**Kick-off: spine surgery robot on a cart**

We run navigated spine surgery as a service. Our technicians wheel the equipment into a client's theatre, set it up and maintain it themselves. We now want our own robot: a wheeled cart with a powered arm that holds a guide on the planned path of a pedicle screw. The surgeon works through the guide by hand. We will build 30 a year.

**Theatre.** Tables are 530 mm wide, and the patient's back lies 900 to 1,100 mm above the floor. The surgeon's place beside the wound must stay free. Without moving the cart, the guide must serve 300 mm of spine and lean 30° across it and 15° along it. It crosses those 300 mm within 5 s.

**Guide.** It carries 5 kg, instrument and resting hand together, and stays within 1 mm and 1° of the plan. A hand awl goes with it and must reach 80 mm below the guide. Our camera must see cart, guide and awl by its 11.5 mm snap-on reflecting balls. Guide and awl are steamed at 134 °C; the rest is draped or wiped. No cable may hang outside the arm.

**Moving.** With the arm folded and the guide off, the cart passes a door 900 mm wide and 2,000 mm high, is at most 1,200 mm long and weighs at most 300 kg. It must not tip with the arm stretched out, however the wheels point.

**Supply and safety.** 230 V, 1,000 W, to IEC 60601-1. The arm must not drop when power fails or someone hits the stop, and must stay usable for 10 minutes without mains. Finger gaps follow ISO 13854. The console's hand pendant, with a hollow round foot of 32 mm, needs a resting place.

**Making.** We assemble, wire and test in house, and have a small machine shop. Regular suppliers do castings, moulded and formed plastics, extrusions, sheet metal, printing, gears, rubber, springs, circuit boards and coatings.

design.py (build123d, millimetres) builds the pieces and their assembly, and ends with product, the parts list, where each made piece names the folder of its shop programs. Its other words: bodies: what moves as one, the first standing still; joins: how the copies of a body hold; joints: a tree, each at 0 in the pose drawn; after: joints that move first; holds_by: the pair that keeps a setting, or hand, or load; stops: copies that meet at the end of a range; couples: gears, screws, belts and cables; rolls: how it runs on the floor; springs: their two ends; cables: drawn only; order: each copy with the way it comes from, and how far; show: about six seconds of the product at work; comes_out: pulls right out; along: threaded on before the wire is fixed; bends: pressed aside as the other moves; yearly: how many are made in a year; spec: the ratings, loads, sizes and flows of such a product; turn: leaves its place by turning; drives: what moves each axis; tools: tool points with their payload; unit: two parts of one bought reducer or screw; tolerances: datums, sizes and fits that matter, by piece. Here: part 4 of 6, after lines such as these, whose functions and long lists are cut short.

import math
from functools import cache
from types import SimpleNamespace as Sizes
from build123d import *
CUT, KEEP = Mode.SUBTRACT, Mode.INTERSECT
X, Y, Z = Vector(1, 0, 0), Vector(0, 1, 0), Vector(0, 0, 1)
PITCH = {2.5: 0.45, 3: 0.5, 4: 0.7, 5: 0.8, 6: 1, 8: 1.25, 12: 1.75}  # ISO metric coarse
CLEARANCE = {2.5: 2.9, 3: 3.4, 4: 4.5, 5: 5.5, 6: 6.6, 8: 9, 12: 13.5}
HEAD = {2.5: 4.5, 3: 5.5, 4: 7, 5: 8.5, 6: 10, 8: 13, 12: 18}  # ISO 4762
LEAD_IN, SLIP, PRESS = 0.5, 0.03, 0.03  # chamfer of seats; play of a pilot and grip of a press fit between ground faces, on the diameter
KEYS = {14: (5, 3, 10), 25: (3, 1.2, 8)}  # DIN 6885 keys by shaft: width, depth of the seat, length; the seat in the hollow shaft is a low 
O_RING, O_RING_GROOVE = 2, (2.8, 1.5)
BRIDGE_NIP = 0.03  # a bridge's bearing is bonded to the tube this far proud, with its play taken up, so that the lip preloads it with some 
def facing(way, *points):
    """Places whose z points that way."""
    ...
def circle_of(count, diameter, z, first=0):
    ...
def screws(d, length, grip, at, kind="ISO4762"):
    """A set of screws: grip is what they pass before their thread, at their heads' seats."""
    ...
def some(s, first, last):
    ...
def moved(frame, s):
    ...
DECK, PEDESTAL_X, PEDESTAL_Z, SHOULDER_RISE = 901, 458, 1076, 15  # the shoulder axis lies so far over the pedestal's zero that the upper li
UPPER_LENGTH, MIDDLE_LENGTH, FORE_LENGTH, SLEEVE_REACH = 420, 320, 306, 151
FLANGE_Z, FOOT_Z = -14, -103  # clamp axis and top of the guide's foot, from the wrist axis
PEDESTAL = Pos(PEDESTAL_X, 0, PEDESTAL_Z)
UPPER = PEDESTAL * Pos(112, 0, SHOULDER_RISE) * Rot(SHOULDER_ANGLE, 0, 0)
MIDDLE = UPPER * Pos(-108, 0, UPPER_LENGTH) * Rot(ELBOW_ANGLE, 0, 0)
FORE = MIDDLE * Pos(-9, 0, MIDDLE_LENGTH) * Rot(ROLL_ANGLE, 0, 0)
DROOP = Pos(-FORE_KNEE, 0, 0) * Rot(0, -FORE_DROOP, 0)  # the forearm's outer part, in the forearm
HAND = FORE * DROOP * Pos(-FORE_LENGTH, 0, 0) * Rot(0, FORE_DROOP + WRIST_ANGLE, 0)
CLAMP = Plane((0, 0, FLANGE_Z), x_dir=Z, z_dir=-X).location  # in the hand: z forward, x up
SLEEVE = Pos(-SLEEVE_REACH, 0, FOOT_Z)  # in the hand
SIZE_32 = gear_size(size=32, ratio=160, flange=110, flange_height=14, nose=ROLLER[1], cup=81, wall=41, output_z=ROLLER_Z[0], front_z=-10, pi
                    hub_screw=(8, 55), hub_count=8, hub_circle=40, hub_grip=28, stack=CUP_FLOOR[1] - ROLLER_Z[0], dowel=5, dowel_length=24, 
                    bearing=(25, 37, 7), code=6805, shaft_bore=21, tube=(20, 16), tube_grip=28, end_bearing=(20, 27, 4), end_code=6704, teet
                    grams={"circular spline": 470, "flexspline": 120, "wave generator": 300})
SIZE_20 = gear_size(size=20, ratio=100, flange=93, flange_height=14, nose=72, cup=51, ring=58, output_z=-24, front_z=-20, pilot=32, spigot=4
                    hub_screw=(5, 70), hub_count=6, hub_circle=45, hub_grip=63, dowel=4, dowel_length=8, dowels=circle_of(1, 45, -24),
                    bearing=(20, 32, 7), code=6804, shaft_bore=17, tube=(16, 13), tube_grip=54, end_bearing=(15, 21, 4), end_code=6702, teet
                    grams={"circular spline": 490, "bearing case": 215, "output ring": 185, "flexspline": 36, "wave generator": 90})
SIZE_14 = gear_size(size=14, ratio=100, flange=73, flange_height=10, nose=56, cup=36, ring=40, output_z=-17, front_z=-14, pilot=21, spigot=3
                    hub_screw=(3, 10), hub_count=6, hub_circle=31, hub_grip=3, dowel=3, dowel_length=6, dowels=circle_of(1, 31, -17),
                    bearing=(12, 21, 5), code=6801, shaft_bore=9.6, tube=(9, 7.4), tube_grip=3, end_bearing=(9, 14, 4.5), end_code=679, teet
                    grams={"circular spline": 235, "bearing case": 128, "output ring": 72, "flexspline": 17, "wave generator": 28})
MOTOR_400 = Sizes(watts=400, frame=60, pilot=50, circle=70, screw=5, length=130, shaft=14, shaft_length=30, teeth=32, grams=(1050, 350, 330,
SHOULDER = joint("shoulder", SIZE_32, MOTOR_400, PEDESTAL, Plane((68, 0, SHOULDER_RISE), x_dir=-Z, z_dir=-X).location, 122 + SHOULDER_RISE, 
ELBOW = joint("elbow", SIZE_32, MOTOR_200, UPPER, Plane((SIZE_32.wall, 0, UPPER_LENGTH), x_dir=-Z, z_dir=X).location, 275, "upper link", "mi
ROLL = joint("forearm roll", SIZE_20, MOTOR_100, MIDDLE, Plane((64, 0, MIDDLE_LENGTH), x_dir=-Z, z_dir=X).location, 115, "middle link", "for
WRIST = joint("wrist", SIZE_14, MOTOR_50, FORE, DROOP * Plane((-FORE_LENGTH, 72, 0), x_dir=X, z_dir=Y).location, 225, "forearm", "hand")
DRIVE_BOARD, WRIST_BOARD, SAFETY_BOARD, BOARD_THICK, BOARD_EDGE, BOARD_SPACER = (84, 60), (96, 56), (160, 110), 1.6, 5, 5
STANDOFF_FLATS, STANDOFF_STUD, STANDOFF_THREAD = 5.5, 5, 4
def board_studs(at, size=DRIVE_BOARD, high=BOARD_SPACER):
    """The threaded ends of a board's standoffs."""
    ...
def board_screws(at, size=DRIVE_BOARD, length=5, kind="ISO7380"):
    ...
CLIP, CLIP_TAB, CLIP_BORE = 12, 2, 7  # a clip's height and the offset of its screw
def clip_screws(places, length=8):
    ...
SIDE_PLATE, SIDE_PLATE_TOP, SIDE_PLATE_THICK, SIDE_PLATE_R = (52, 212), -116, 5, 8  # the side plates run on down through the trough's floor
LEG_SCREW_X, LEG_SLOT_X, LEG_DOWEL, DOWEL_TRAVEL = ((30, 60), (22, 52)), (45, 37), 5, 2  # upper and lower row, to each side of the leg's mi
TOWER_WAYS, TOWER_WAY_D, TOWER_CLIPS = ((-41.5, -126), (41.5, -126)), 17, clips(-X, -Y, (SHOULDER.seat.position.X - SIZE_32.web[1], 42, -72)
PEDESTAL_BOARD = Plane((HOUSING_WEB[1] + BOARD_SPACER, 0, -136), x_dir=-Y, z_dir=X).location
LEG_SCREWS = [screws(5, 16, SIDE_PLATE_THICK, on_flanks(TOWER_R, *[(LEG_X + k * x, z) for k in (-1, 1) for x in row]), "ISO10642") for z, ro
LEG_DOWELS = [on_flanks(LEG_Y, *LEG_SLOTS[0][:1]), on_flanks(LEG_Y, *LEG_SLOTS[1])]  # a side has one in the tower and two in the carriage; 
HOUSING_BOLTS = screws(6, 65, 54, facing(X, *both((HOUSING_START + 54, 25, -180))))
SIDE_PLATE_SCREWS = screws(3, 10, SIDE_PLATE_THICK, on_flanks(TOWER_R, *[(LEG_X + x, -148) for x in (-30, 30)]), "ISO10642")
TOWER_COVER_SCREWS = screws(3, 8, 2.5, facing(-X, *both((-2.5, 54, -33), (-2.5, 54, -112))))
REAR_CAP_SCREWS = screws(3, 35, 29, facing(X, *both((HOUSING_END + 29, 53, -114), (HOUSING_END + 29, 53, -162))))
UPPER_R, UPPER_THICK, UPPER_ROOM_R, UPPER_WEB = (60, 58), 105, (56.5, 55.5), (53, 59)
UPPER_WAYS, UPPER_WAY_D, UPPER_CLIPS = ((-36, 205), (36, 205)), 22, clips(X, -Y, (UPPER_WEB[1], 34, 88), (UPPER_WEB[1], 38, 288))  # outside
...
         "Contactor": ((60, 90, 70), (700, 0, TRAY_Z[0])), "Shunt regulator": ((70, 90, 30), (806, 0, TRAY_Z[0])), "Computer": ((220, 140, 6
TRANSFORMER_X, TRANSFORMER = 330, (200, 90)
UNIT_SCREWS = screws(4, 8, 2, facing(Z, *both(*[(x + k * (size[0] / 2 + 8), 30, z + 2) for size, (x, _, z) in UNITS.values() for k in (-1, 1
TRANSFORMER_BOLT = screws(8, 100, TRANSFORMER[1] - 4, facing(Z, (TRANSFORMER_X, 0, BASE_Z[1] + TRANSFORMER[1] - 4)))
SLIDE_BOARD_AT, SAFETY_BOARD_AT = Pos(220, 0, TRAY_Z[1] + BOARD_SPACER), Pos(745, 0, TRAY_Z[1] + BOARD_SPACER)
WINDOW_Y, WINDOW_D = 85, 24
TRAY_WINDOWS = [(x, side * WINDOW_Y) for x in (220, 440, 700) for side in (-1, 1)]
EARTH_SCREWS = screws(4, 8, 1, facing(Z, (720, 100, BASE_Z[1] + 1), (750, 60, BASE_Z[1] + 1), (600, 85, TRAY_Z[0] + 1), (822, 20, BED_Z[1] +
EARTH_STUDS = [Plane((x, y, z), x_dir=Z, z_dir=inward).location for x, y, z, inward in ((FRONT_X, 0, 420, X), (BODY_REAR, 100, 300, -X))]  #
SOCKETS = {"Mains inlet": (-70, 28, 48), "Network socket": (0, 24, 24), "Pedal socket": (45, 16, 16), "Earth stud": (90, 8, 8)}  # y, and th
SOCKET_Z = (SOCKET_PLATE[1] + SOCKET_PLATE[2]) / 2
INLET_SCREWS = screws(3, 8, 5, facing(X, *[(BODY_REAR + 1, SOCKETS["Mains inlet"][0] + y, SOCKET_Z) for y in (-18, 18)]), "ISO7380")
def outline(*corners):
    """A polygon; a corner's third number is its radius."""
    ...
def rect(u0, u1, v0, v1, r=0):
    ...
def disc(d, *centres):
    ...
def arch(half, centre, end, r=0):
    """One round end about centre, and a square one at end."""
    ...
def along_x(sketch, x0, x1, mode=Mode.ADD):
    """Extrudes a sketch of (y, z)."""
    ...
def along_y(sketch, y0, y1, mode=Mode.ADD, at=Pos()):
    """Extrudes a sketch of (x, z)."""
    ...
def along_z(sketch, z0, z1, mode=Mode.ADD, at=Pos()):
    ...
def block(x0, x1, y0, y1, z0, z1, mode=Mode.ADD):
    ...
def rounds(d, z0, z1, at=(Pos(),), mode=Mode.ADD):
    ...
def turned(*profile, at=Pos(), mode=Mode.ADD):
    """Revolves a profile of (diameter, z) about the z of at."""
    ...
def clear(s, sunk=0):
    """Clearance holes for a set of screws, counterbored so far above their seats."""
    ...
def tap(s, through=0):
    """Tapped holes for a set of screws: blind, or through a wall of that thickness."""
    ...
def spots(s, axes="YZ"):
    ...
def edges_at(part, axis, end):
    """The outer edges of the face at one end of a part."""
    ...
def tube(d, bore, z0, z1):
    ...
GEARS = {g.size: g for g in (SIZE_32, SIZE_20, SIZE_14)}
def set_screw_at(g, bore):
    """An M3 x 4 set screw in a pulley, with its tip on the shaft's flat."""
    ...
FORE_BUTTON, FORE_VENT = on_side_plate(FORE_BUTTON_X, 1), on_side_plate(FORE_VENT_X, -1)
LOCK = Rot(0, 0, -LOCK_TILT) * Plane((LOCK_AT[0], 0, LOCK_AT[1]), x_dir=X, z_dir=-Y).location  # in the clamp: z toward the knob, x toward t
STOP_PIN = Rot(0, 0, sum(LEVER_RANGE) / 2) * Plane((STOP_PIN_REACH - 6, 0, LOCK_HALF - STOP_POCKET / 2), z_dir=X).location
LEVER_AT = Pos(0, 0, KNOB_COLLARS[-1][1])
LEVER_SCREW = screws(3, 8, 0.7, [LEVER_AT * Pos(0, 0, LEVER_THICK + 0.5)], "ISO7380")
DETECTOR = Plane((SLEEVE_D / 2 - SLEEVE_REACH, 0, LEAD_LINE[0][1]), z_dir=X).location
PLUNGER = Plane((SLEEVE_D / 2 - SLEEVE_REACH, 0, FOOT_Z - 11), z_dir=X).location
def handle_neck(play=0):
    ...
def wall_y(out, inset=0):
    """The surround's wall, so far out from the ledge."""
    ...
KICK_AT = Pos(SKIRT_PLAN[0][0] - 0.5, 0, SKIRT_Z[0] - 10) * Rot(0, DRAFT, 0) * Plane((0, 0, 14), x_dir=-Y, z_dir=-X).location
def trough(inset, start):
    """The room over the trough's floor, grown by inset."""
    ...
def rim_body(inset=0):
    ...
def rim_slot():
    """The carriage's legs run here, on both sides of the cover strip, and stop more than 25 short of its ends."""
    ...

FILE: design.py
def make_trough_rim():
    with BuildPart() as p:
        add(rim_body())
        add(rim_body(FORMED), mode=CUT)
        block(NOSE_X + 0.3, 900, -150, 150, POST_TOP, 950, KEEP)
        along_z(rim_slot(), POST_TOP - 1, DECK, CUT)
        clear(STRIP_SCREWS)
    return p.part


def nose_body(inset):
    with BuildPart() as p:
        along_y(disc(2 * (NOSE_R - inset), (NOSE_X, DECK - NOSE_R)), inset - RIM_HALF - 0.5, RIM_HALF + 0.5 - inset)
        fillet(p.edges().filter_by(GeomType.CIRCLE), 5 - inset)
        add(trough(inset, -50), mode=CUT)
    return p.part


def make_nose_cap():
    with BuildPart() as p:
        add(nose_body(0))
        add(nose_body(FORMED), mode=CUT)
        block(0, NOSE_X, -150, 150, DECK - NOSE_R, 950, KEEP)
        along_y(disc(2 * (NOSE_R - 14), (NOSE_X, DECK - NOSE_R)) & rect(0, 200, 0, POST_TOP - 1), -150, 150, CUT)
        block(MARKER_BRACKET[0][0] - 0.4, MARKER_BRACKET[1][0] + 0.4, -35.4, 35.4, POST_TOP - 1, TROUGH_Z + 1, CUT)  # the marker bracket stands on the portal
        clear(STRIP_SCREWS)
    return p.part


@cache
def deck_body(inset=0):
    """Its sides have the surround's section; at the rear the cove is half as wide."""
    low, start, ledge, lean = LEDGE_Z - 16, DECK_X - 70 + inset, LEDGE_Z - inset, math.radians(COVE_LEAN)
    r, foot = COVE_R + inset, 90 - COVE_LEAN
    plan = lambda x0, x1, y, corner: outline((x0, -y), (x1, -y, corner), (x1, y, corner), (x0, y))

    def level(z, flare=0):
        y = wall_y(z - LEDGE_Z, inset)
        return Pos(0, 0, z) * plan(start + 20, PLATEAU_END + y - KNEE_Y + flare / 2, y + flare, 24 + y - KNEE_Y + flare)

    cove = [level(ledge + r * (1 - math.cos(a)), r * (1 - math.cos(math.radians(foot) - a)) / math.cos(lean)) for a in [math.radians(foot * k / 8) for k in range(1, 9)]]
    with BuildPart() as p:
        loft([cove[-1], level(RIDGE[1] - inset)], ruled=True)
        fillet([e for e in edges_at(p, Axis.Z, -1) if e.center().X > start + 21], RIDGE_R - inset)
        loft([level(ledge, r * (1 - math.sin(lean)) / math.cos(lean) - 1), *cove])
        with BuildPart() as slab:
            extrude(Pos(0, 0, low) * plan(start, BODY_REAR + 1 - inset, LEDGE_Y + 0.8 - inset, BODY_R - 12 - inset), ledge - low, dir=Z, taper=DRAFT)
            fillet([e for e in edges_at(slab, Axis.Z, -1) if e.center().X > start + 5], LIP_R - inset)
    return p.part


def deck_notch():
    return rect(DECK_X - 50, RIM_END + 1.5, -RIM_HALF - 1.5, RIM_HALF + 1.5, 25.5)


def deck_seats():
    return disc(45, STOP_AT) + disc(21, *[(BUTTON_X, y) for y in BUTTON_Y]) + disc(47, HOLDER_AT)


def deck_slots():
    return Sketch() + [Pos(0, side * HANDLE_Y) * handle_neck(0.3) for side in (-1, 1)]


def make_rear_deck():
    with BuildPart() as p:
        add(deck_body())
        add(deck_body(FORMED), mode=CUT)
        block(DECK_X, 900, -250, 250, LEDGE_Z - 5, 950, KEEP)
        along_z(deck_notch(), LEDGE_Z, DECK, CUT)
        along_z(disc(STOP_HOLE, STOP_AT) + disc(BUTTON_HOLE, *[(BUTTON_X, y) for y in BUTTON_Y]) + disc(CLEARANCE[4], HOLDER_AT), RIDGE[1] - 5, DECK, CUT)
        along_z(deck_seats(), SEAT_Z, DECK, CUT)
        along_z(deck_slots(), LEDGE_Z - FORMED - 1, LEDGE_Z, CUT)
    return p.part


def make_pendant_holder():
    with BuildPart() as p:
        turned((0, 0), (46, 0), (46, 13, 1), (40, 13, 1), (38, 5, 3), (14, 5, 2), (12, 10, 1), (0, 10))
        along_x(outline((-19, 16), (-10, 8, 8), (10, 8, 8), (19, 16)), -30, -10, CUT)
        along_x(outline((-19, 16), (-10, 8, 8), (10, 8, 8), (19, 16)), 10, 30, CUT)
        rounds(5, 0, 8, mode=CUT)
    return p.part


def make_handle():
    """Drawn in its own sloping plane, from the middle of its feet."""
    wide, thick, r = HANDLE_BAR
    with BuildPart() as p:
        with BuildLine() as path:
            FilletPolyline((-40, -HANDLE_Y), (HANDLE_REACH, -HANDLE_Y), (HANDLE_REACH, HANDLE_Y), (-40, HANDLE_Y), radius=HANDLE_R)
        sweep(Plane.YZ.offset(-40) * rect(-HANDLE_Y - wide / 2, wide / 2 - HANDLE_Y, -thick / 2, thick / 2, r), path.wire())
        split(bisect_by=Plane(Rot(0, HANDLE_SLOPE, 0)))
        tap(moved(HANDLE_AT.inverse(), HANDLE_SCREWS))
    return p.part


def vent_holes():
    return [(y, FAN_Z + z) for y in range(-120, 121, 10) for z in range(-40, 41, 10) if not (abs(abs(y) - FAN[2] / 2) < 8 and abs(abs(z) - FAN[2] / 2) < 8)]


def make_rear_panel():
    half, z0, z1 = SOCKET_PLATE
    with BuildPart() as p:
        along_x(rect(0.5 - PANEL_IN, PANEL_IN - 0.5, SKIRT_Z[1] + 0.5, LEDGE_Z - 6, 2), BODY_REAR - 2, BODY_REAR)
        along_x(rect(-half, half, z0, z1, 10) + disc(5, *vent_holes()), BODY_REAR - 2, BODY_REAR, CUT)
        clear(REAR_SCREWS)
        clear(FAN_SCREWS)
        rounds(3, 0, 2, SOCKET_PLATE_STUDS, CUT)
        rounds(4, 0, 2, EARTH_STUDS[1:], CUT)
    return p.part


def make_socket_plate():
    (half, z0, z1), x = SOCKET_PLATE, BODY_REAR - 4
    with BuildPart() as p:
        along_x(rect(-half - 13, half + 13, z0 - 4, z1 + 4, 4), x, x + 2)
        for y, wide, high in SOCKETS.values():
            a, b = wide / 2 + 0.25, high / 2 + 0.25
            along_x(disc(2 * a, (y, SOCKET_Z)) if wide == high else rect(y - a, y + a, SOCKET_Z - b, SOCKET_Z + b), x, x + 2, CUT)
        rounds(CLEARANCE[3], 2, 4, SOCKET_PLATE_STUDS, CUT)
        clear(INLET_SCREWS)
    return p.part


def marker_bracket_pocket():
    return rect(65, 100, -26, 26, 5.5)


def make_marker_bracket():
    with BuildPart() as p:
        along_y(outline(*MARKER_BRACKET), -35, 35)
        along_z(marker_bracket_pocket(), TROUGH_Z + 8, 950, CUT)
        clear(MARKER_BRACKET_SCREWS)
        rounds(4 + PIN_PLAY, 0, 5, MARKER_DOWELS, CUT)
        tap(MARKER_PLATE_SCREWS)
    return p.part


def make_marker_frame():
    (low, near_low), (_, far_low), (near, near_y), (far, far_y) = CART_MARKERS
    with BuildPart() as p:
        along_z(outline((low - 11, near_low - 9, 7), (near + 11, near_y - 9, 6), (near + 11, near_y + 7, 6), (16, -66, 20), (16, 66, 20), (far + 11, far_y - 7, 6), (far + 11, far_y + 9, 6),
                        (low - 11, far_low + 9, 7), (low - 11, far_low - 14, 7), (-10, 45, 20), (-10, -45, 20), (low - 11, near_low + 14, 7)), 0, MARKER_PLATE)
        along_z(disc(3, *CART_MARKERS), 0, MARKER_PLATE, CUT)
        clear(moved(MARKER_AT.inverse(), MARKER_PLATE_SCREWS))
    return p.part


# ================================================================ bought parts
@cache
def screw(kind, d, length):
    key = {2.5: 2, 3: 2.5, 4: 3, 5: 4, 6: 5, 8: 6, 12: 10}[d]
    head = {"ISO4762": [(d, 0), (HEAD[d], 0), (HEAD[d], 0.9 * d), (0.9 * HEAD[d], d), (0, d)], "ISO7380": [(d, 0), (1.9 * d, 0), (1.9 * d, 0.1 * d), (1.5 * d, 0.38 * d), (d, 0.55 * d), (0, 0.55 * d)],
            "ISO10642": [(d, -0.62 * d), (2.24 * d, 0), (0, 0)], "ISO4026": [(d, 0), (0, 0)]}[kind]
    with BuildPart() as p:
        turned((0, -length), (0.8 * d, -length), (d, 0.1 * d - length), *head)
        with BuildSketch(Plane.XY.offset(head[-1][1])):
            RegularPolygon((key if kind == "ISO4762" else key * 0.65) / 2, 6, major_radius=False)
        extrude(amount=-0.4 * d, mode=CUT)
    return p.part


@cache
def ring(d, bore, z0, z1):
    return tube(d, bore, z0, z1)


def bearing(sizes, part):
    bore, outside, width = sizes
    split = bore + 0.32 * (outside - bore)
    return ring(split, bore, 0, width) if part == "inner" else ring(outside, split + 0.05, 0, width)


@cache
def unit(name):
    """A boxed electrical unit on its mounting flanges; its terminals lie under covers and are left off"""
    (length, wide, high), _ = UNITS[name]
    with BuildPart() as p:
        along_z(rect(-length / 2, length / 2, -wide / 2, wide / 2, 3), 0, high)
        block(-length / 2 - 15, length / 2 + 15, -40, 40, 0, 2)
        along_z(disc(CLEARANCE[4], *[(a * (length / 2 + 8), b * 30) for a in (-1, 1) for b in (-1, 1)]), 0, 2, CUT)
    return p.part


def transformer():
    d, high = TRANSFORMER
    with BuildPart() as p:
        turned((9, 0), (d, 0, 20), (d, high, 20), (60, high), (50, high - 4), (9, high - 4))
    return p.part


def fan():
    size, deep, holes = FAN
    with BuildPart() as p:
        along_z(rect(-size / 2, size / 2, -size / 2, size / 2, 5) - disc(size - 4), -deep, 0)
        rounds(36, -deep, 0)
        for turn in range(0, 360, 72):
            along_z(rect(10, size / 2 - 1, -2, 2), -deep + 2, -4, at=Rot(0, 0, turn))
        rounds(4, -deep, 0, circle_of(4, holes * math.sqrt(2), 0, 45), CUT)
    return p.part


@cache
def panel_part(name):
    """Buttons and sockets, from the face of their panel."""
    with BuildPart() as p:
        if name == "Stop button":
            turned((0, -42), (22, -42), (22, 0), (44, 0), (44, 3), (34, 10), (22, 10), (22, 12), (0, 12))
        elif name == "Stop cap":
            turned((0, 12), (30, 12), (30, 27, 3), (0, 28))
        elif name == "Push button":
            turned((0, -28), (16, -28), (16, 0), (20, 0), (20, 2.5), (16, 3.5), (14, 3.5), (14, 4.5), (0, 5))
        elif name == "Guiding button":
            turned((0, -15), (FORE_BUTTON_D, -15), (FORE_BUTTON_D, 0), (15, 0), (15, 1), (13, 1.8), (9, 1.8), (9, 1.3), (0, 1.3))
        elif name == "Mains inlet":  # IEC 60320 C14
            _, wide, high = SOCKETS[name]
            block(-wide / 2, wide / 2, -high / 2, high / 2, -45, 0)
            along_z(rect(-wide / 2 - 8, wide / 2 + 8, -high / 2 - 2, high / 2 + 2, 4) - disc(CLEARANCE[3], (-18, 0), (18, 0)), 0, 3)
            along_z(outline((-12, -20), (12, -20), (12, -8), (8, -4), (-8, -4), (-12, -8)), -14, 3, CUT)
            along_z(rect(-9, 9, 6, 18, 1), 3, 6)
        else:
            d = SOCKETS[name][1]
            turned((0, -24), (d, -24), (d, 0), (d + 5, 0), (d + 5, 3), (d - 2, 3), (d - 2, 16 if d < 20 else 5), (d / 2, 16 if d < 20 else 5), (d / 2, -6), (0, -6))
    return p.part


@cache
def cable_clip():
    """It opens to take its leads."""
    half = CLIP / 2
    with BuildPart() as p:
        along_x(outline((-half, 0), (CLIP + 5, 0), (CLIP + 5, CLIP_TAB), (half, CLIP_TAB), (half, CLIP, 5), (-half, CLIP, 5)) - disc(CLIP_BORE, (0, half)), -half, half)
        rounds(CLEARANCE[4], 0, CLIP_TAB, [Pos(0, CLIP, 0)], CUT)
    return p.part


def gland():
    """A split insert in it grips the leads; it is drawn open"""
    d = FORE_WAY_D
    with BuildPart() as p:
        rounds(d, FORE_INNER - FORE_WEB, 0)
        with BuildSketch():
            RegularPolygon(d / 2 + 1, 6, major_radius=False)
        extrude(amount=3)
        rounds(d - 1, 3, GLAND_HEIGHT)
        rounds(d - 4, FORE_INNER - FORE_WEB, GLAND_HEIGHT, mode=CUT)
    return p.part


def standoff(high):
    with BuildPart() as p:
        with BuildSketch():
            RegularPolygon(STANDOFF_FLATS / 2, 6, major_radius=False)
        extrude(amount=high)
        rounds(3, -STANDOFF_STUD, 0)
        rounds(3, high - STANDOFF_THREAD, high, mode=CUT)
    return p.part


def tray_shim():
    """From its screw's axis; its slot opens downward."""
    with BuildPart() as p:
        along_y(rect(-8, 8, -8, 10, 1) - arch(CLEARANCE[5] / 2, 0, -9), -TRAY_SHIM / 2, TRAY_SHIM / 2)
    return p.part


def clinch_nut():
    hole, head, high = LUG_NUT
    with BuildPart() as p:
        turned((6, -0.9), (hole, -0.9), (hole, 0), (head, 0), (head, high), (6, high))
    return p.part


@cache
def grommet():
    d, t = WINDOW_D, TRAY_THICK
    with BuildPart() as p:
        turned((d - 5, 1.5), (d + 2, 1.5), (d + 4, 0), (d, 0), (d, -t), (d + 1.5, -t), (d - 1, -t - 2), (d - 5, -t - 2))
    return p.part


def stud_grommet(sheet):
    """From the face of its sheet; its lip lets the ball stud through."""
    with BuildPart() as p:
        turned((4, 0), (5.5, 1.5), (14, 1.5), (14, 0), (STUD_HOLE, 0), (STUD_HOLE, -sheet), (STUD_HOLE + 1.5, -sheet), (STUD_HOLE - 1, -sheet - 2), (4, -sheet - 2))
    return p.part


def ball_stud(base, sheet):
    neck = -sheet - 2
    with BuildPart() as p:
        turned((0, base), (16, base), (16, base - 1.5), (8, base - 1.5), (8, 1.5), (4, 1.5), (4, neck), (5.5, neck - 0.5), (5.5, neck - 2), (3, neck - 5), (0, neck - 5))
    return p.part


def nut(d):
    flats, high = {3: (5.5, 2.4), 4: (7, 3.2)}[d]  # ISO 4032
    with BuildPart() as p:
        with BuildSketch():
            RegularPolygon(flats / 2, 6, major_radius=False)
            Circle(d / 2, mode=CUT)
        extrude(amount=high)
    return p.part


def panel_nut(d):
    with BuildPart() as p:
        with BuildSketch():
            RegularPolygon(d / 2 + 2.5, 6, major_radius=False)
            Circle(d / 2, mode=CUT)
        extrude(amount=-4)
    return p.part


def lock_nut():
    with BuildPart() as p:
        turned((15, 0), (20, 0), (20, -6), (25, -6), (25, -12), (15, -12))
        with PolarLocations(12.5, 4):
            Box(3, 4, 30, mode=CUT)
    return p.part


def pin_profile(d, length):
    return (0, 0), (0.8 * d, 0), (d, 0.1 * d), (d, length - 0.1 * d), (0.8 * d, length), (0, length)


def pin(d, length):
    with BuildPart() as p:
        turned(*pin_profile(d, length))
    return p.part


def diamond_pin(d, length, head):
    """Its head is relieved along x, so that it fixes only the angle about a pilot or a round pin."""
    land, play = 0.2 * d, 0.05  # the hole may lie 0.1 off along x
    half = [(land / 2, (play - d) / 2), (0.4 * d, 0), (land / 2, (d - play) / 2)]
    with BuildPart() as p:
        add(pin(d - SLIP, length))
        along_z(disc(2 * d) - (disc(d - play) & outline(*half, *[(-x, -y) for x, y in half])), length - head, length, CUT)
    return p.part


def e_clip(groove, outside, thick):
    with BuildPart() as p:
        along_z(disc(outside) - disc(groove) - outline((0, -0.425 * groove), (outside, -0.55 * groove), (outside, 0.55 * groove), (0, 0.425 * groove)), 0, thick)
    return p.part


def retaining_ring(d):
    r = RINGS[d]
    with BuildPart() as p:
        along_z(disc(r.outside) - disc(r.groove) - rect(0, d, -1, 1), r.top - r.thick, r.top)
    return p.part


def earth_lug():
    with BuildPart() as p:
        along_z(disc(8) + rect(-20, 0, -2.5, 2.5) - disc(4.3), -1, 0)
    return p.part


def contact(z0, z1):
    with BuildPart() as p:
        rounds(CONTACT_D - 0.1, z0, z1, [Pos(CONTACT_X, 0, 0)])
    return p.part


def ball_plunger(part):
    with BuildPart() as p:
        if part == "body":
            turned((2.5, 0.2), (4, 0.2), (4, 6), (0, 6), (0, 3.5), (2.5, 3.5))
        else:
            with Locations((0, 0, 0.8)):
                Sphere(1.25)
    return p.part


# ================================================================ places, and the order of assembly
PLACES, JOINS, STANDARD = {}, [], {}
HERE, FLIP, ROUND = Pos(), Rot(180, 0, 0), Rot(0, 0, 180)
SCREW_NAMES = {"ISO4762": "Cap screw", "ISO7380": "Button screw", "ISO10642": "Countersunk screw", "ISO4026": "Set screw"}


def fit(name, body, *places):
    """Notes where copies of a piece sit, and gives their names."""
    placed = PLACES.setdefault(name, [])
    placed += [(body, at) for at in places or [HERE]]
    return [f"{name}-{k + 1}" for k in range(len(placed) - max(len(places), 1), len(placed))]


def numbers(v):
    return [round(c, 3) for c in v]


def way(frame, v):
    return Plane(frame).from_local_coords(Vector(v)) - frame.position


def put(copies, *moves):
    """One step; its moves lead from the place outward."""
    if len(moves) > 1:
        return [{"put": copies, "path": [numbers(m) for m in moves]}]
    return [{"put": copies, **({"from": [round(c, 6) for c in moves[0].normalized()], "travel": round(moves[0].length, 1)} if moves else {})}]


def group(name, steps, *moves):
    return [{"group": name, "steps": steps}] + put([f"@{name}"], *moves)


def joined(copies, to, how):
    JOINS.extend([copy, to[k % len(to)], how] for k, copy in enumerate(copies))
    return copies


def standard(name, code, body, *places):
    STANDARD[name] = code
    return fit(name, body, *places)


def drive_in(s, body, frame=HERE, out=None, then=()):
    """Steps for a set of screws: out is how far they come straight, then their way to there."""
    steps, by_way = [], {}
    for at in s.at:
        by_way.setdefault(tuple(numbers(way(frame * at, Z))), []).append(frame * at)
    for places in by_way.values():
        copies = standard(f"{SCREW_NAMES[s.kind]} M{s.d}x{s.length}", f"{s.kind} M{s.d}x{s.length}", body, *places)
        steps += put(copies, way(places[0], Z) * (out or s.length + 150), *then)
    return steps


def dowels(d, length, body, places, into, out):
    """Dowels, each from its place up."""
    return put(joined(standard(f"Dowel {d}x{length}", f"ISO2338 {d}x{length}", body, *places), into, "press"), out)

def diamond_pins(d, length, body, places, into, out):
    """Each from its place up, with its head on top; set true and bonded with retaining compound, so that it cannot turn or walk out."""
    return put(joined(fit(f"Diamond pin {d}x{length}", body, *places), into, "glue"), out)


def clip_steps(places, body, frame=HERE, name="Cable clip", length=8):
    return [step for at in places for step in put(fit(name, body, frame * at), way(frame * at, Z) * 80)] + drive_in(clip_screws(places, length), body, frame)


def ball_bearing(code, at, inner, outer):
    """Greased and sealed on both sides (2RS). With the cap's O-ring, those of an input shaft keep the reducer's grease from the belt."""
    return standard(f"Bearing {code} inner ring", f"BEARING {code}", inner, at) + standard(f"Bearing {code} outer ring", f"BEARING {code}", outer, at)


def board_steps(name, body, at, size=DRIVE_BOARD, high=BOARD_SPACER):
    up = way(at, Z) * 150
    return put(fit(f"Standoff M3x{high}", body, *board_studs(at, size, high).at), up) + put(fit(name, body, at), up) + drive_in(board_screws(at, size), body)


def motor_parts(m, at, body, rotor):
    parts = [fit(f"Motor {m.watts} W {part}", rotor if part == "rotor" else body, at)[0] for part in ("stator", "rotor", "brake", "encoder")]
    return parts


def pulley_steps(j, teeth, bore, at, body, shaft):
    """The pulleys that hold the arm's weight are keyed; the set screw only keeps them in line."""
    g = j.gear
    wheel = fit(f"Pulley {teeth}T bore {bore}", body, at)
    keyed = put(joined(fit(f"Key for shaft {bore}", body, at), shaft, "press"), way(at, Y) * -20) if bore in KEYS else []
    return wheel[0], keyed + put(wheel, way(at, Z) * 40) + drive_in(screws(3, 4, 0, [set_screw_at(g, bore)], "ISO4026"), body, at, 40)


def output_dowels(j, into, out):
    g = j.gear
    return diamond_pins(g.dowel, g.dowel_length, j.moves, [j.at * at * Pos(0, 0, -g.dowel) for at in g.dowels], into, way(j.at, Z) * out)


def reducer_steps(j):
    """The reducer gets its shaft, bearings, cap and pulley on the bench, and is bolted into its link."""
    g, n, up, fast = j.gear, f"Size {j.gear.size}", way(j.at, Z), f"{j.name} input"
    part = lambda name, body: fit(f"{n} {name}", body, j.at)
    spline, output, cup, generator = part("circular spline", j.on), part("output ring", j.moves), part("flexspline", j.moves), part("wave generator", fast)
    case, cap = part("bearing case", j.on), part("input cap", j.on)
    shaft = joined(part("input shaft", fast), generator, "press")
    front, rear = ball_bearing(g.code, j.at * Pos(0, 0, g.front_z), fast, j.moves), ball_bearing(g.code, j.at * Pos(0, 0, g.flange_height + 1), fast, j.on)
    joined([front[0], rear[0]], shaft, "press")
    if g is SIZE_32:
        roller = fit("Crossed roller inner ring", j.moves, j.at) + fit("Crossed roller outer ring", j.on, j.at)
        bench = put(spline + cup) + put(part("cup plate", j.moves), up * 60) + put(output, up * -30) + output_dowels(j, output, -40) + put(part("spacer", j.on), up * -60)
        bench += put(fit("Inner ring shim", j.moves, j.at) + fit("Outer ring shim", j.on, j.at), up * -30) + put(roller, up * -30)
        bench += group(f"{j.name} shaft", put(shaft) + put(generator, up * -40) + put(front, up * -30), up * 60)
    else:
        bench = put(spline + case + output + cup + generator) + put(shaft, up * 100) + put(front, up * -30)
    size = f"{g.seal_circle - O_RING}x{O_RING}"
    seal = standard(f"O-ring {size}", f"ORING {size}", j.on, j.at * Pos(0, 0, g.flange_height + O_RING_GROOVE[1] - O_RING / 2))
    j.flexspline, j.generator, (j.pulley, pulley_on) = cup[0], generator[0], pulley_steps(j, g.teeth, g.bore, j.at, fast, shaft)
    bench += put(rear, up * 40) + group(f"{j.name} cap", put(cap) + put(seal, up * -20), up * 40) + pulley_on
    return group(f"{j.name} reducer", bench, up * 180) + (put(case, up * -60) if g is SIZE_32 else []) + drive_in(g.bolts, j.on, j.at)


def motor_steps(j, *moves):
    m, at = j.motor, j.at * j.motor_at
    j.motor_parts = motor_parts(m, at, j.on, f"{j.name} motor")
    j.pinion, pulley_on = pulley_steps(j, m.teeth, m.shaft, j.at * Pos(j.centres, 0, 0), f"{j.name} motor", j.motor_parts[1:2])
    j.belt = fit(f"{j.name.capitalize()} belt", j.on, j.at)[0]
    return group(f"{j.name} motor", put(j.motor_parts) + pulley_on, *(moves or [way(at, Z) * -180])) + drive_in(j.motor_screws, j.on, j.at) + [{"put": [j.belt], "in_place": "wound"}]  # hooked over the motor's pulley and slid on to the large one, with the motor slack in its slots


def tube_steps(j, hub):
    j.tube = joined(fit(f"Size {j.gear.size} cable tube", j.moves, j.at), hub, "glue")
    return put(j.tube, way(j.at, Z) * -200)


def encoder_steps(j):
    """The bridge is a push fit on its bearing, and comes off for a new belt. It is dialled in on the cap and screwed down before the tube's root has set, so that the tube runs true."""
    g, n, up = j.gear, f"Size {j.gear.size}", way(j.at, Z) * 100
    at = j.at * Pos(0, 0, g.bridge_z + BRIDGE_NIP)
    rings = joined(fit(f"Bearing {g.end_code} inner ring", j.moves, at), j.tube, "glue") + fit(f"Bearing {g.end_code} outer ring", j.on, at)
    steps = put(rings, up) + put(fit(f"{n} encoder bridge", j.on, j.at), up) + drive_in(g.bridge_screws, j.on, j.at)
    return steps + put(joined(fit(f"{n} encoder ring", j.moves, j.at), j.tube, "clamp"), up) + put(fit(f"{n} encoder head", j.on, j.at), up) + drive_in(g.head_screws, j.on, j.at)


def cover_steps(name, body, frame, move, *sets):
    return put(fit(name, body, frame), way(frame, move)) + [step for s in sets for step in drive_in(s, body, frame)]


def marker_steps(body, frame, spots_on):
    places, up = [frame * Pos(*m, 0) for m in spots_on], way(frame, Z) * 30
    posts = fit("Marker post", body, *places)
    return put(posts, up) + put(joined(fit("Marker ball", body, *places), posts, "press"), up)  # the balls snap on to a bead of the post, and are changed for each operation


def panel_steps(name, nut, places, thick):
    """A button or socket from outside, and its nut from behind."""
    out = way(places[0], Z) * 60
    return put(fit(name, "cart", *places), out) + put(fit(nut, "cart", *[at * Pos(0, 0, -thick) for at in places]), -out)


def nut_steps(d, *places):
    return put(standard(f"Nut M{d}", f"ISO4032 M{d}", "cart", *places), way(places[0], Z) * 30)


def earth_steps(first, last, out=150):
    s = some(EARTH_SCREWS, first, last)
    return put(fit("Earth lug", "cart", *s.at), Z * out) + drive_in(s, "cart", out=out)


def earth_stud_steps(at, sheet, thick):
    inward, top = way(at, Z) * 20, at * Pos(0, 0, thick + 1)
    return put(joined(standard("Stud M4x10", "STUD M4x10", "cart", at), sheet, "press"), -inward) + put(fit("Earth lug", "cart", top), inward) + nut_steps(4, top)


def one_side(s, side):
    return screws(s.d, s.length, s.grip, [at for at in s.at if at.position.Y * side > 0], s.kind)


def frame_steps():
    base, steps = fit("Base plate", "cart"), []
    for k, at in enumerate(CASTERS):
        steps += put(fit("Caster stem", "cart", at) + fit("Caster body", f"caster {k + 1}", at) + fit("Caster wheels", f"wheel {k + 1}", at), Z * -30)
    posts = joined(fit("Post", "cart", *[Pos(x, side * POST_Y, 0) * (ROUND if side > 0 else HERE) for side in (-1, 1) for x in POST_X]), base, "weld")
    beams = fit("Top beam", "cart", *[Pos(0, side * POST_Y, BEAM_Z + BEAM_THICK / 2) for side in (-1, 1)])
    cross = fit("Cross beam", "cart", *[Pos(x, 0, BEAM_Z - TUBE / 2) for x in POST_X])
    joined(posts, [beams[0], beams[0], beams[1], beams[1]], "weld")
    joined(posts, cross, "weld")
    steps = put(base) + put(posts, Z * 20) + put(cross, Z * 60) + put(beams, Z * 20) + steps + drive_in(CASTER_BOLTS, "cart")
    steps += put(fit("Transformer", "cart", Pos(TRANSFORMER_X, 0, BASE_Z[1])), Z * 600) + drive_in(TRANSFORMER_BOLT, "cart", out=600)
    steps += put(fit("Battery", "cart", Pos(UNITS["Battery"][1])), Z * 600) + drive_in(some(UNIT_SCREWS, 0, 4), "cart", out=600)
    skirt, high = fit("Skirt", "cart"), SKIRT_Z[1] - FORMED - BASE_Z[1]
    feet = joined(fit(f"Spacer 16x{high}", "cart", *[Pos(x, y, BASE_Z[1]) for x, y, _ in LUGS]), skirt, "glue")
    return steps + earth_steps(0, 2, 400) + group("skirt", put(skirt) + put(feet, Z * -60) + put(joined(fit("Kick plate", "cart", KICK_AT), skirt, "glue"), X * -20), Z * 650)


def tray_steps():
    units = lambda first, last: [step for k, name in list(enumerate(UNITS))[first:last] for step in put(fit(name, "cart", Pos(UNITS[name][1])), Z * 30) + drive_in(some(UNIT_SCREWS, 4 * k, 4 * k + 4), "cart")]
    loads = (units(1, 5) + earth_steps(2, 3), units(5, 6) + board_steps("Drive board", "cart", SLIDE_BOARD_AT) + board_steps("Safety board", "cart", SAFETY_BOARD_AT, SAFETY_BOARD), [])
    steps = []
    for k, (z, load) in enumerate(zip(TRAY_Z, loads)):
        tray = fit("Tray", "cart", Pos(0, 0, z))
        grommets = joined(fit("Grommet", "cart", *[Pos(*at, z) for at in TRAY_WINDOWS]), tray, "snap")
        steps += group(f"tray {k + 1}", put(tray) + put(grommets, Z * 20) + load, X * -900)
    shims = fit("Tray shim", "cart", *[Pos(x, math.copysign(TRAY_HALF + TRAY_SHIM / 2, y), z) for x, y, z in spots(TRAY_SCREWS, "XYZ")])  # as many as the welded frame needs
    return steps + drive_in(TRAY_SCREWS, "cart") + put(shims, Z * 30)


def pedestal_steps():
    at, body = PEDESTAL, "carriage"
    tower, housing, carriage = fit("Tower", body, at), fit("Shoulder motor housing", body, at), fit("Carriage", body)
    pins = lambda row, into: [step for side in (-1, 1) for step in dowels(LEG_DOWEL, 10, body, [at * p * Pos(0, 0, -5) for p in LEG_DOWELS[row] if p.position.Y * side > 0], into, Y * side * 20)]

    def plate(name, place, out):
        side = fit("Side plate", body, place)
        return group(name, put(side) + put(joined(fit("Leg cover", body, place), side, "glue"), way(place, Y) * 20), out)

    leg = lambda side, *sets: [step for s in sets for step in drive_in(one_side(s, side), body, at)]
    steps = put(tower) + reducer_steps(SHOULDER) + motor_steps(SHOULDER) + clip_steps(TOWER_CLIPS, body, at) + put(housing, X * 120)
    steps += board_steps("Drive board", body, at * PEDESTAL_BOARD) + pins(0, tower) + plate("near leg", at, Y * -20) + leg(-1, SIDE_PLATE_SCREWS, LEG_SCREWS[0])
    steps += group("carriage", put(carriage) + pins(1, carriage) + clip_steps(CHAIN_MOVING, body, name="Chain bracket"), Y * 10, Z * -40) + leg(-1, LEG_SCREWS[1])
    steps += plate("far leg", at * Pos(sum(SIDE_PLATE), 0, 0) * ROUND, Y * 80) + leg(1, SIDE_PLATE_SCREWS, *LEG_SCREWS)
    steps += drive_in(HOUSING_BOLTS, body, at)  # last, when the housing has found its place between the legs
    return steps + cover_steps("Pedestal rear cover", body, at, X * 60, REAR_CAP_SCREWS)


def slide_steps():
    (x0, _), width, turning = THRUST_X, SUPPORT[2], "slide screw"
    bed = fit("Slide bed", "cart")
    mount = lambda k: dowels(6, 16, "cart", [at * Pos(0, 0, -6) for at in MOUNT_DOWELS[k]], bed, Z * -40) + drive_in(MOUNT_SCREWS[k], "cart")
    steps = put(bed) + put(joined(fit(f"Cable bush {BED_WAY_D}", "cart", *[Pos(*at, BED_Z[0]) for at in BED_WAYS]), bed, "glue"), Z * 40)
    steps += dowels(6, 16, "cart", [at * Pos(0, 0, -11) for at in RAIL_PINS], bed, Z * 30)
    for side in (-1, 1):
        blocks = [Pos(x, side * RAIL_Y, BED_Z[1]) for x in BLOCK_X]
        steps += put(fit("Rail", "cart", Pos(0, side * RAIL_Y, BED_Z[1])) + fit("Rail block", "carriage", *blocks), Z * 30)
    steps += drive_in(RAIL_SCREWS, "cart") + put(fit("Limit switch", "cart", *[Pos(x, SWITCH_Y, BED_Z[1]) for x in SWITCH_X]), Z * 60) + drive_in(SWITCH_SCREWS, "cart")
    shaft = fit("Ball screw", turning, SCREW_AXIS)
    spindle = put(shaft + fit("Ball nut", "carriage", SCREW_AXIS)) + put(fit("Nut block", "carriage"), X * -480) + drive_in(NUT_SCREWS, "carriage")
    spindle += group("thrust block", put(fit("Thrust block", "cart")) + put(fit("Bumper 10x13", "cart", *BUMPERS[:2]), X * 20), X * -90)
    for x in (x0 + width, x0):
        rings = fit("Bearing 7002 inner ring", turning, SCREW_AXIS * Pos(0, 0, x)) + fit("Bearing 7002 outer ring", "cart", SCREW_AXIS * Pos(0, 0, x))
        joined(rings[:1], shaft, "press")
        spindle += put(rings, X * -70)
    spindle += put(fit("Bearing clamp", "cart", SCREW_AXIS), X * -50) + drive_in(THRUST_SCREWS, "cart") + put(fit("Lock nut", turning, SCREW_AXIS * Pos(0, 0, x0)), X * -50)
    rings = ball_bearing(6002, SCREW_AXIS * Pos(0, 0, END_X[0] + 3), turning, "cart")
    joined(rings[:1], shaft, "press")
    coupling = fit("Coupling", turning, SCREW_AXIS)
    spindle += put(rings, X * 30) + put(coupling, X * -30)
    steps += group("spindle", spindle, Z * 100) + mount(1)
    SLIDE_MOTOR.extend(motor_parts(MOTOR_400, SCREW_AXIS * Pos(0, 0, MOTOR_X) * Rot(0, 0, -90), "cart", turning))
    steps += group("slide motor", put(SLIDE_MOTOR) + put(fit("Slide motor mount", "cart"), X * 50) + drive_in(SLIDE_MOTOR_SCREWS, "cart"), X * -16, Z * 100) + mount(0)
    steps += drive_in(COUPLING_SCREWS, turning, SCREW_AXIS) + cover_steps("Coupling guard", "cart", HERE, Z * 80, GUARD_SCREWS)
    steps += group("pedestal", pedestal_steps(), Z * 120) + drive_in(BLOCK_SCREWS, "carriage", out=380) + drive_in(NUT_BLOCK_SCREWS, "carriage", out=220)
    steps += group("end block", put(fit("End block", "cart")) + put(fit("Bumper 10x20", "cart", *BUMPERS[2:]), X * -20), X * 150) + mount(2)
    steps += put(fit("Front portal", "cart"), Z * 100) + drive_in(PORTAL_SCREWS, "cart")
    far, near = fit("Shoulder bracket", "cart", HERE, Pos(sum(BRACKET_X), 0, 0) * ROUND)
    steps = group("slide", steps, Z * 50) + drive_in(BED_SCREWS, "cart") + put([far], Y * 60) + put([near], Y * -60) + drive_in(BRACKET_SCREWS, "cart")
    steps += put(joined(fit("Rail grommet", "cart", *RAIL_STUDS), [near, far], "snap"), Z * 20)
    steps += clip_steps(CHAIN_FIXED, "cart", name="Chain bracket", length=6) + clip_steps(BRACKET_CLIPS, "cart", length=6)
    return steps + put(fit("Rear bracket", "cart"), Z * 100) + drive_in(REAR_BRACKET_SCREWS, "cart") + earth_steps(3, 4)


def skin_steps():
    stop, holder = Pos(*STOP_AT, SEAT_Z), fit("Pendant holder", "cart", Pos(*HOLDER_AT, SEAT_Z))
    deck = put(fit("Rear deck", "cart")) + put(fit("Stop button", "cart", stop) + fit("Stop cap", "cart", stop), Z * 60) + put(fit("Panel nut M22", "cart", stop * Pos(0, 0, -SEAT_THICK)), Z * -60)
    deck += panel_steps("Push button", "Panel nut M16", [Pos(BUTTON_X, y, SEAT_Z) for y in BUTTON_Y], SEAT_THICK)
    deck += group("holder", put(holder) + put(joined(standard("Insert M4x8", "INSERT M4x8", "cart", Pos(*HOLDER_AT, SEAT_Z) * FLIP), holder, "press"), Z * -20), Z * 20) + drive_in(HOLDER_SCREW, "cart")
    steps = put(fit("Trough rim", "cart"), Z * 300) + put(fit("Handle foot", "cart", Pos(0, -HANDLE_Y, 0), Pos(0, HANDLE_Y, 0)), Z * 60)
    steps += group("deck", deck, Z * 300) + put(fit("Handle", "cart", HANDLE_AT), Z * 60) + drive_in(HANDLE_SCREWS, "cart")
    for side, name in ((-1, "Near"), (1, "Far")):
        panel, places = fit(f"{name} side panel", "cart"), [Pos(at) * (HERE if side > 0 else ROUND) for at in LUGS if at[1] * side > 0]
        lugs = joined(fit("Panel lug", "cart", *places), panel, "glue")
        nuts = joined(standard("Clinch nut M6", "CLINCH M6", "cart", *[at * Pos(0, 0, LUG_THICK) for at in places]), lugs, "press")
        steps += group(f"{name.lower()} panel", put(lugs) + put(nuts, Z * 20) + put(panel, Y * side * 100), Y * side * 200)
    steps += drive_in(SKIRT_SCREWS, "cart", out=100)
    for side, name in ((-1, "Near"), (1, "Far")):
        corner = fit(f"{name} corner", "cart")
        inserts = standard("Insert M4x8", "INSERT M4x8", "cart", *[at * Pos(0, 0, -CORNER_SCREWS.grip) for at in one_side(CORNER_SCREWS, side).at])
        steps += group(f"{name.lower()} corner", put(corner) + put(joined(inserts, corner, "press"), Z * -80), Z * 200)  # these and all other inserts are melted in
    steps += drive_in(CORNER_SCREWS, "cart")
    for k, name in enumerate(("Near", "Far")):
        top_rail = fit(f"{name} top rail", "cart")
        studs = joined(joined(fit("Rail stud", "cart", *RAIL_STUDS[k::2]), top_rail, "glue"), [f"Rail grommet-{n + 1}" for n in range(k, len(RAIL_STUDS), 2)], "snap")
        steps += group(f"{name.lower()} top rail", put(top_rail) + put(studs, Z * -30), Z * 100)
    cover, panel = fit("Front cover", "cart"), fit("Front panel", "cart")
    grommets = joined(fit("Stud grommet", "cart", *BALL_STUDS), cover, "snap")
    studs = joined(joined(fit("Ball stud", "cart", *BALL_STUDS), panel, "glue"), grommets, "snap")
    steps += group("front cover", put(cover) + put(grommets, X * -20) + earth_stud_steps(EARTH_STUDS[0], cover, SHEET), X * -100) + drive_in(FRONT_SCREWS, "cart")
    steps += group("front panel", put(panel) + put(studs, X * 30), X * -30) + put(fit("Nose cap", "cart"), X * -150)
    strip = fit("Cover strip", "cart")
    lips = joined(fit("Slot lip", "cart", Pos(0, 0, 2 * TROUGH_Z - SLOT_LIP[1]) * FLIP, HERE), strip, "glue")
    steps += group("cover strip", put(strip) + put(lips, Z * -20), Z * 4, X * -800) + drive_in(STRIP_SCREWS, "cart", out=300)
    steps += dowels(4, 8, "cart", [at * Pos(0, 0, -4) for at in MARKER_DOWELS], ["Front portal-1"], Z * 20) + put(fit("Marker bracket", "cart"), Z * 100) + drive_in(MARKER_BRACKET_SCREWS, "cart")
    return steps + put(fit("Marker frame", "cart", MARKER_AT), way(MARKER_AT, Z) * 30) + drive_in(MARKER_PLATE_SCREWS, "cart") + marker_steps("cart", MARKER_AT * Pos(0, 0, MARKER_PLATE), CART_MARKERS)


def rear_steps():
    plate, face = fit("Socket plate", "cart"), lambda y, z, x=BODY_REAR - 2: Plane((x, y, z), x_dir=Y, z_dir=X).location
    steps = put(plate) + put(fit("Mains inlet", "cart", face(SOCKETS["Mains inlet"][0], SOCKET_Z)), X * 60) + drive_in(INLET_SCREWS, "cart")
    steps += nut_steps(3, *[at * Pos(0, 0, -INLET_SCREWS.grip) * FLIP for at in INLET_SCREWS.at])
    for name, (y, d, _) in list(SOCKETS.items())[1:]:
        steps += panel_steps(name, f"Panel nut M{d}", [face(y, SOCKET_Z)], 2)
    panel = fit("Rear panel", "cart")
    studs = put(joined(standard("Stud M3x8", "STUD M3x8", "cart", *SOCKET_PLATE_STUDS), panel, "press"), X * 20) + earth_stud_steps(EARTH_STUDS[1], panel, 2)
    steps = put(panel) + studs + group("socket plate", steps, X * -40) + nut_steps(3, *[at * Pos(0, 0, 4) for at in SOCKET_PLATE_STUDS])
    steps += put(fit("Fan", "cart", face(0, FAN_Z)), X * -30) + drive_in(FAN_SCREWS, "cart")
    return group("rear panel", steps, X * 100) + drive_in(REAR_SCREWS, "cart")


def arm_steps():
    body, link = "upper link", fit("Upper link", "upper link", UPPER)
    bushes = joined(fit(f"Cable bush {UPPER_WAY_D}", body, *[UPPER * at for at in facing(X, *[(UPPER_WEB[0], y, z) for y, z in UPPER_WAYS])]), link, "glue")
    steps = put(link, X * 250) + drive_in(SIZE_32.hub_screws, body, SHOULDER.at) + tube_steps(SHOULDER, link) + encoder_steps(SHOULDER) + put(bushes, X * 80) + clip_steps(UPPER_CLIPS, body, UPPER)
    steps += cover_steps("Tower cover", "carriage", PEDESTAL, X * -60, TOWER_COVER_SCREWS) + reducer_steps(ELBOW) + motor_steps(ELBOW) + board_steps("Drive board", body, UPPER * UPPER_BOARD)
    steps += cover_steps("Elbow motor housing", body, UPPER, X * -150, BULGE_SCREWS) + cover_steps("Upper front cover", body, UPPER, X * -150, UPPER_FRONT_SCREWS, BULGE_COVER_SCREWS)
    body, link = "middle link", fit("Middle link", "middle link", MIDDLE)
    steps += put(link, X * -150) + drive_in(SIZE_32.hub_screws, body, ELBOW.at) + tube_steps(ELBOW, link) + encoder_steps(ELBOW)
    steps += cover_steps("Upper lid", "upper link", UPPER, X * 40, UPPER_LID_SCREWS) + cover_steps("Upper rear cover", "upper link", UPPER, X * 40, UPPER_COVER_SCREWS)
    steps += reducer_steps(ROLL) + motor_steps(ROLL) + cover_steps("Drive board", body, MIDDLE * MIDDLE_BOARD, Z * 150, moved(MIDDLE_BOARD.inverse(), MIDDLE_BOARD_SCREWS)) + clip_steps(MIDDLE_CLIPS, body, MIDDLE)
    steps += cover_steps("Middle lid", body, MIDDLE, X * -40, MIDDLE_LID_SCREWS) + cover_steps("Middle front cover", body, MIDDLE, X * -40, MIDDLE_COVER_SCREWS)
    hub, housing, g = fit("Roll hub", "forearm", ROLL.at), fit("Roll housing", body, MIDDLE), SIZE_20
    seal = joined(fit("Roll seal", body, MIDDLE * Plane((ROLL_HOUSING_X - 20, 0, MIDDLE_LENGTH), z_dir=X).location), housing, "press")
    pins = output_dowels(ROLL, hub, 20) + dowels(g.dowel, g.dowel_length, "forearm", [ROLL.at * g.dowels[0] * Pos(0, 0, -ROLL_HUB[1] - g.dowel)], hub, X * -30)
    steps += group("roll hub", put(hub) + pins, X * -80) + tube_steps(ROLL, hub)
    steps += group("roll housing", put(housing) + put(seal, X * 40), X * -80) + drive_in(ROLL_HOUSING_SCREWS, body, MIDDLE) + encoder_steps(ROLL) + cover_steps("Roll drive cover", body, MIDDLE, X * 60, ROLL_COVER_SCREWS)
    body, outer, link = "forearm", FORE * DROOP, fit("Forearm", "forearm", FORE)
    steps += put(link, X * -30) + drive_in(g.hub_screws, body, ROLL.at, 500) + reducer_steps(WRIST)
    steps += put(fit("Cable gland", body, *[FORE * at for at in FORE_WAYS]), way(outer, Y) * 50) + motor_steps(WRIST, way(outer, Y) * -24, way(outer, X) * -130, way(outer, Y) * -120)
    steps += put(fit("Guiding button", body, FORE * FORE_BUTTON), way(FORE * FORE_BUTTON, Z) * 40)
    return steps + board_steps("Wrist board", body, FORE * FORE_BOARD, WRIST_BOARD, FORE_BOARD_SPACER)


def dowel_steps(d, places, into, out):
    """The hand's dowels, half in each piece."""
    return dowels(d, 8, "hand", [HAND * at * Pos(0, 0, -4) for at in places], into, out * 20)


def sensor_pin_steps(places, into, out):
    """A round pin and a diamond pin for one face of the force sensor."""
    return dowel_steps(4, places[:1], into, out) + diamond_pins(4, 8, "hand", [HAND * places[1] * Pos(0, 0, -4)], into, out * 20)

def hand_steps():
    body, clamp, (ahead, out, up) = "hand", HAND * CLAMP, (way(HAND, v) for v in (-X, -Y, Z))
    adapter = fit("Sensor adapter", body, WRIST.at)
    steps = group("sensor adapter", put(adapter) + output_dowels(WRIST, adapter, 20) + sensor_pin_steps(SENSOR_DOWELS[0], adapter, out), out * 60) + drive_in(SIZE_14.hub_screws, body, WRIST.at) + tube_steps(WRIST, adapter) + encoder_steps(WRIST)
    steps += cover_steps("Forearm side cover", "forearm", FORE * DROOP, Y * 30, moved(DROOP.inverse(), FORE_COVER_SCREWS)) + cover_steps("Forearm motor cover", "forearm", FORE, Y * -150, FORE_NOSE_SCREWS)
    steps += put(joined(fit("Cable bush 15", body, WRIST.at * Pos(0, 0, SIZE_14.output_z + ADAPTER_Y - OUTPUT_Y)), adapter, "glue"), out * 20)
    steps += cover_steps("Force sensor", body, HAND, Y * -60, SENSOR_SCREWS)
    fixed, lever, bracket = fit("Fixed clamp", body, clamp), fit("Clamp lever", "clamp lever", clamp * LOCK), fit("Laser bracket", body, HAND)
    knob = way(clamp * LOCK, Z)
    carrier = fit("Clamp plate", body, HAND)
    frame = put(carrier) + put(joined(fit("Cable bush 5", body, clamp * Pos(CONTACT_X + 1, 0, 0)), carrier, "glue"), ahead * -20)
    frame += group("clamp", put(fixed) + put(joined(fit("Clamp contact", body, clamp), fixed, "glue"), ahead * -30) + cover_steps("Clamp block", body, clamp, X * 30, CLAMP_BLOCK_SCREWS), ahead * 20)
    frame += drive_in(CLAMP_SCREWS, body, HAND)
    frame += put(bracket, ahead * -20) + drive_in(LASER_BRACKET_SCREWS, body, HAND)
    for at in LASERS:
        frame += put(joined(fit("Line laser", body, HAND * at), bracket, "glue"), way(HAND * at, Z) * -40)
    plate = fit("Sensor plate", body, HAND)
    fitted = put(plate) + put(joined(fit("Cable bush 12", body, HAND * SENSOR_AT), plate, "glue"), out * 20) + sensor_pin_steps([at * FLIP for at in SENSOR_DOWELS[1]], plate, -out) + dowel_steps(3, CLAMP_PLATE_DOWELS, plate, out)
    frame += group("sensor plate", fitted, out * -20) + drive_in(CLAMP_PLATE_SCREWS, body, HAND)
    steps += group("hand frame", frame, out * 60) + drive_in(SENSOR_PLATE_SCREWS, body, HAND)
    pin = put(joined(fit("Stop pin", "clamp lever", clamp * LOCK * STOP_PIN), lever, "press"), way(clamp * LOCK * STOP_PIN, Z) * 20)
    steps += put(fit("Drape adapter", body, clamp), ahead * 60)
    plug, head, bar = fit("Removable clamp", "guide", clamp), fit("Guide head", "guide", clamp), fit("Guide bar", "guide", HAND)
    guide = put(bar) + put(joined(fit("Tool detector", "guide", HAND * DETECTOR), bar, "glue"), ahead * 60) + put(fit("Plunger body", "guide", HAND * PLUNGER) + fit("Plunger ball", "guide", HAND * PLUNGER), ahead * 60)
    pins = dowels(CLAMP_PIN_D, 16, "guide", [clamp * Pos(*CLAMP_PINS[0], CLAMP_FACE - 4)], plug, ahead * 30) + dowels(CLAMP_PIN_D, 10, "guide", [clamp * Pos(*CLAMP_PINS[1], CLAMP_FACE + 2)], plug, ahead * 30)
    guide += put(head, ahead * -30) + group("plug", put(plug) + put(joined(fit("Guide contact", "guide", clamp), plug, "glue"), ahead * 30) + pins, ahead * -30) + drive_in(GUIDE_SCREW, "guide", HAND)
    guide += [{"put": joined(fit("Potting", "guide", HAND), bar, "glue"), "in_place": "poured"}]
    guide += marker_steps("guide", clamp * Pos(0, 0, HEAD_BACK + 9), GUIDE_MARKERS)
    steps += group("guide", guide, ahead * 40) + group("lever", put(lever) + pin, knob * 60)
    steps += put(fit("Wave washer", "clamp lever", clamp * LOCK * Pos(0, 0, -LOCK_HALF - 0.5)), knob * -10, way(clamp * LOCK, X) * -40)
    steps += put(standard("E-clip", "DIN6799 4", "clamp lever", clamp * LOCK * Pos(0, 0, -LOCK_HALF - 1.22)), way(clamp * LOCK, X) * -20)
    case = fit("Upper case", body, HAND)
    inserts = joined(standard("Insert M3x6", "INSERT M3x6", body, *[HAND * Pos(x, y, FLANGE_Z + CASE_LUG) * FLIP for x, y in CASE_COLUMNS]), case, "press")
    steps += group("upper case", put(case) + put(inserts, up * -20), up * 80) + cover_steps("Lower case", body, HAND, Z * -80, CASE_SCREWS)
    steps += put(fit("Lever arm", "clamp lever", clamp * LOCK * LEVER_AT), knob * 20) + put(standard("Washer M3", "ISO7089 M3", "clamp lever", clamp * LOCK * LEVER_AT * Pos(0, 0, LEVER_THICK)), knob * 20)
    steps += drive_in(LEVER_SCREW, "clamp lever", clamp * LOCK)
    return steps + put(joined(fit("Guide sleeve", "guide", HAND * SLEEVE), ["Plunger ball-1"], "snap"), up * 200)


def instrument_steps():
    at, body = HAND * SLEEVE, "instrument"
    across, side, up = (way(at, v) for v in (X, Y, Z))
    arm, cross, shaft = fit("Tracker arm", "tracker", at), at * CROSS_AT, fit("Instrument shaft", body, at)
    tool = put(shaft) + put(joined(fit("Instrument nose", body, at), shaft, "press"), up * -40) + put(fit("Tracker barrel", "tracker", at), up * 100)
    tool += put(fit("Swivel washer", body, at * Pos(0, 0, BARREL_RECESS[1])), up * 60) + put(joined(fit(f"Retaining ring {SHANK_D}", body, at), shaft, "snap"), up * 60)
    tool += put(fit("Tracker clamp", "tracker", at), side * -20) + group("tracker arm", put(arm) + dowels(3, 8, "tracker", [cross * Pos(*CROSS_PIN, -5)], arm, side * -20), side * -20)
    tool += put(fit("Tracker cross", "tracker", cross), side * -20) + drive_in(CROSS_SCREW, "tracker", at) + marker_steps("tracker", cross * Pos(0, 0, CROSS_THICK), CROSS_MARKERS)
    coupling, balls, collar = fit("Handle coupling", body, at), standard(f"Ball {BALL_D}", f"BALL {BALL_D}", body, *[at * b for b in BALLS]), fit("Coupling collar", "collar", at)
    steps = put(coupling) + dowels(*HANDLE_CORE, body, [at * CORE_AT], coupling, across * 100)
    grip = fit("T handle", body, at)
    joined(grip * 2, coupling + ["Dowel {}x{}-1".format(*HANDLE_CORE)], "overmould")
    steps += put(grip, up * 40) + dowels(DRIVE_PIN_D, 14, body, [at * DRIVE_PIN * Pos(0, 0, -7)], coupling, across * 30) + put(balls[:1], across * -20) + put(balls[1:], across * 20)
    steps += put(fit("Collar spring", body, at * Pos(0, 0, COLLAR_POCKET[1])), up * -40) + put(collar, up * -40) + put(joined(fit(f"Retaining ring {NOSE_D}", body, at), coupling, "snap"), up * -20)
    steps += group("tool", tool, up * -50)
    steps[-1]["aside"] = {collar[0]: numbers(up * COLLAR_LIFT), balls[0]: numbers(-across), balls[1]: numbers(across)}
    return group("instrument", steps, up * 200)


SLIDE_MOTOR = []
ORDER = frame_steps() + tray_steps() + slide_steps() + skin_steps() + arm_steps() + hand_steps() + instrument_steps() + rear_steps()


# ================================================================ the product
ALU, ALU_SHEET, STEEL, SHAFT_STEEL, STAINLESS, HARD_STAINLESS = "aluminium 6061-T6", "aluminium 5052-H32", "mild steel S235", "steel C45", "stainless steel 303", "stainless steel 420"
SATIN, WHITE, BLACK, GREY = "anodised aluminium", "#f1f1ee paint", "#141416 paint", "dark grey paint"
MADE = {
    (STEEL, GREY): ["Base plate", "Post", "Top beam", "Cross beam"],
    (STEEL, "zinc steel"): ["Slide bed", "Tray", "Rear bracket", "Bearing clamp"],
    ("structural steel S355", "zinc steel"): ["Shoulder bracket"],
    (SHAFT_STEEL, "blackened steel"): [f"Size {size} input shaft" for size in GEARS] + ["Size 32 output ring", "Size 32 cup plate"],
    (ALU, SATIN): ["Carriage", "Nut block", "Slide motor mount", "Thrust block", "End block", "Front portal", "Tower", "Shoulder motor housing", "Side plate", "Upper link", "Elbow motor housing", "Middle link",
                   "Roll housing", "Roll hub", "Sensor adapter", "Sensor plate", "Clamp plate", "Guide head", "Tracker arm", "Marker frame", "Handle foot", "Size 32 spacer", "Size 32 bearing case"]
                  + [f"Size {size} {part}" for size in GEARS for part in ("input cap", "cable tube", "encoder bridge")],
    ("aluminium A356", "#cfd0d2 paint"): ["Forearm"],
    (ALU, BLACK): ["Handle", "Marker bracket"],
    (ALU, "#1f6fb5 anodised aluminium"): ["Fixed clamp"],
    (ALU, "#0f7068 anodised aluminium"): ["Tracker cross"],
    (ALU, WHITE): ["Forearm side cover"],
    (ALU_SHEET, "aluminium"): ["Panel lug", "Upper lid", "Middle lid"],
    (ALU_SHEET, WHITE): ["Cover strip", "Rear panel"],
    (ALU_SHEET, BLACK): ["Front cover", "Socket plate"],
    (STAINLESS, "stainless steel"): ["Guide bar", "Tracker barrel", "Tracker clamp"],
    ("stainless steel 316", "stainless steel"): ["Guide sleeve"],
    (HARD_STAINLESS, "stainless steel"): ["Coupling collar", "Clamp lever", "Instrument shaft", "Instrument nose", "Handle coupling"],
    (HARD_STAINLESS, "blackened steel"): ["Removable clamp"],
    ("stainless steel 304", "stainless steel"): ["Lever arm", "Collar spring", "Leg cover"],
    ("ABS", WHITE): ["Skirt", "Near side panel", "Far side panel", "Front panel", "Trough rim", "Upper rear cover"],
    ("ABS", BLACK): ["Rear deck", "Kick plate", "Near top rail", "Far top rail"],
    ("PA12", WHITE): ["Nose cap", "Upper front cover", "Tower cover", "Pedestal rear cover", "Middle front cover", "Roll drive cover", "Forearm motor cover", "Upper case", "Lower case"],
    ("PA12", BLACK): ["Pendant holder", "Clamp block", "Near corner", "Far corner"],
    ("PA12", "grey plastic"): ["Laser bracket", "Coupling guard"],
    ("silicone", "#f47b16 plastic"): ["T handle"],
    ("PC", "clear"): ["Drape adapter"],
    ("FR4", "green plastic"): ["Drive board", "Wrist board", "Safety board"],
}


def bought(what, material, finish=None, grams=None, *threads):
    return {"bought": what, "material": material, "finish": finish or material, **({"grams": grams} if grams else {}), **({"threads": [t for some in threads for t in some]} if threads else {})}


def thread(d, z0, z1, places=(HERE,), male=False, pitch=None):
    return [{"male": male, "d": d, "pitch": pitch or PITCH[d], "from": numbers((at * Pos(0, 0, z0)).position), "to": numbers((at * Pos(0, 0, z1)).position)} for at in places]
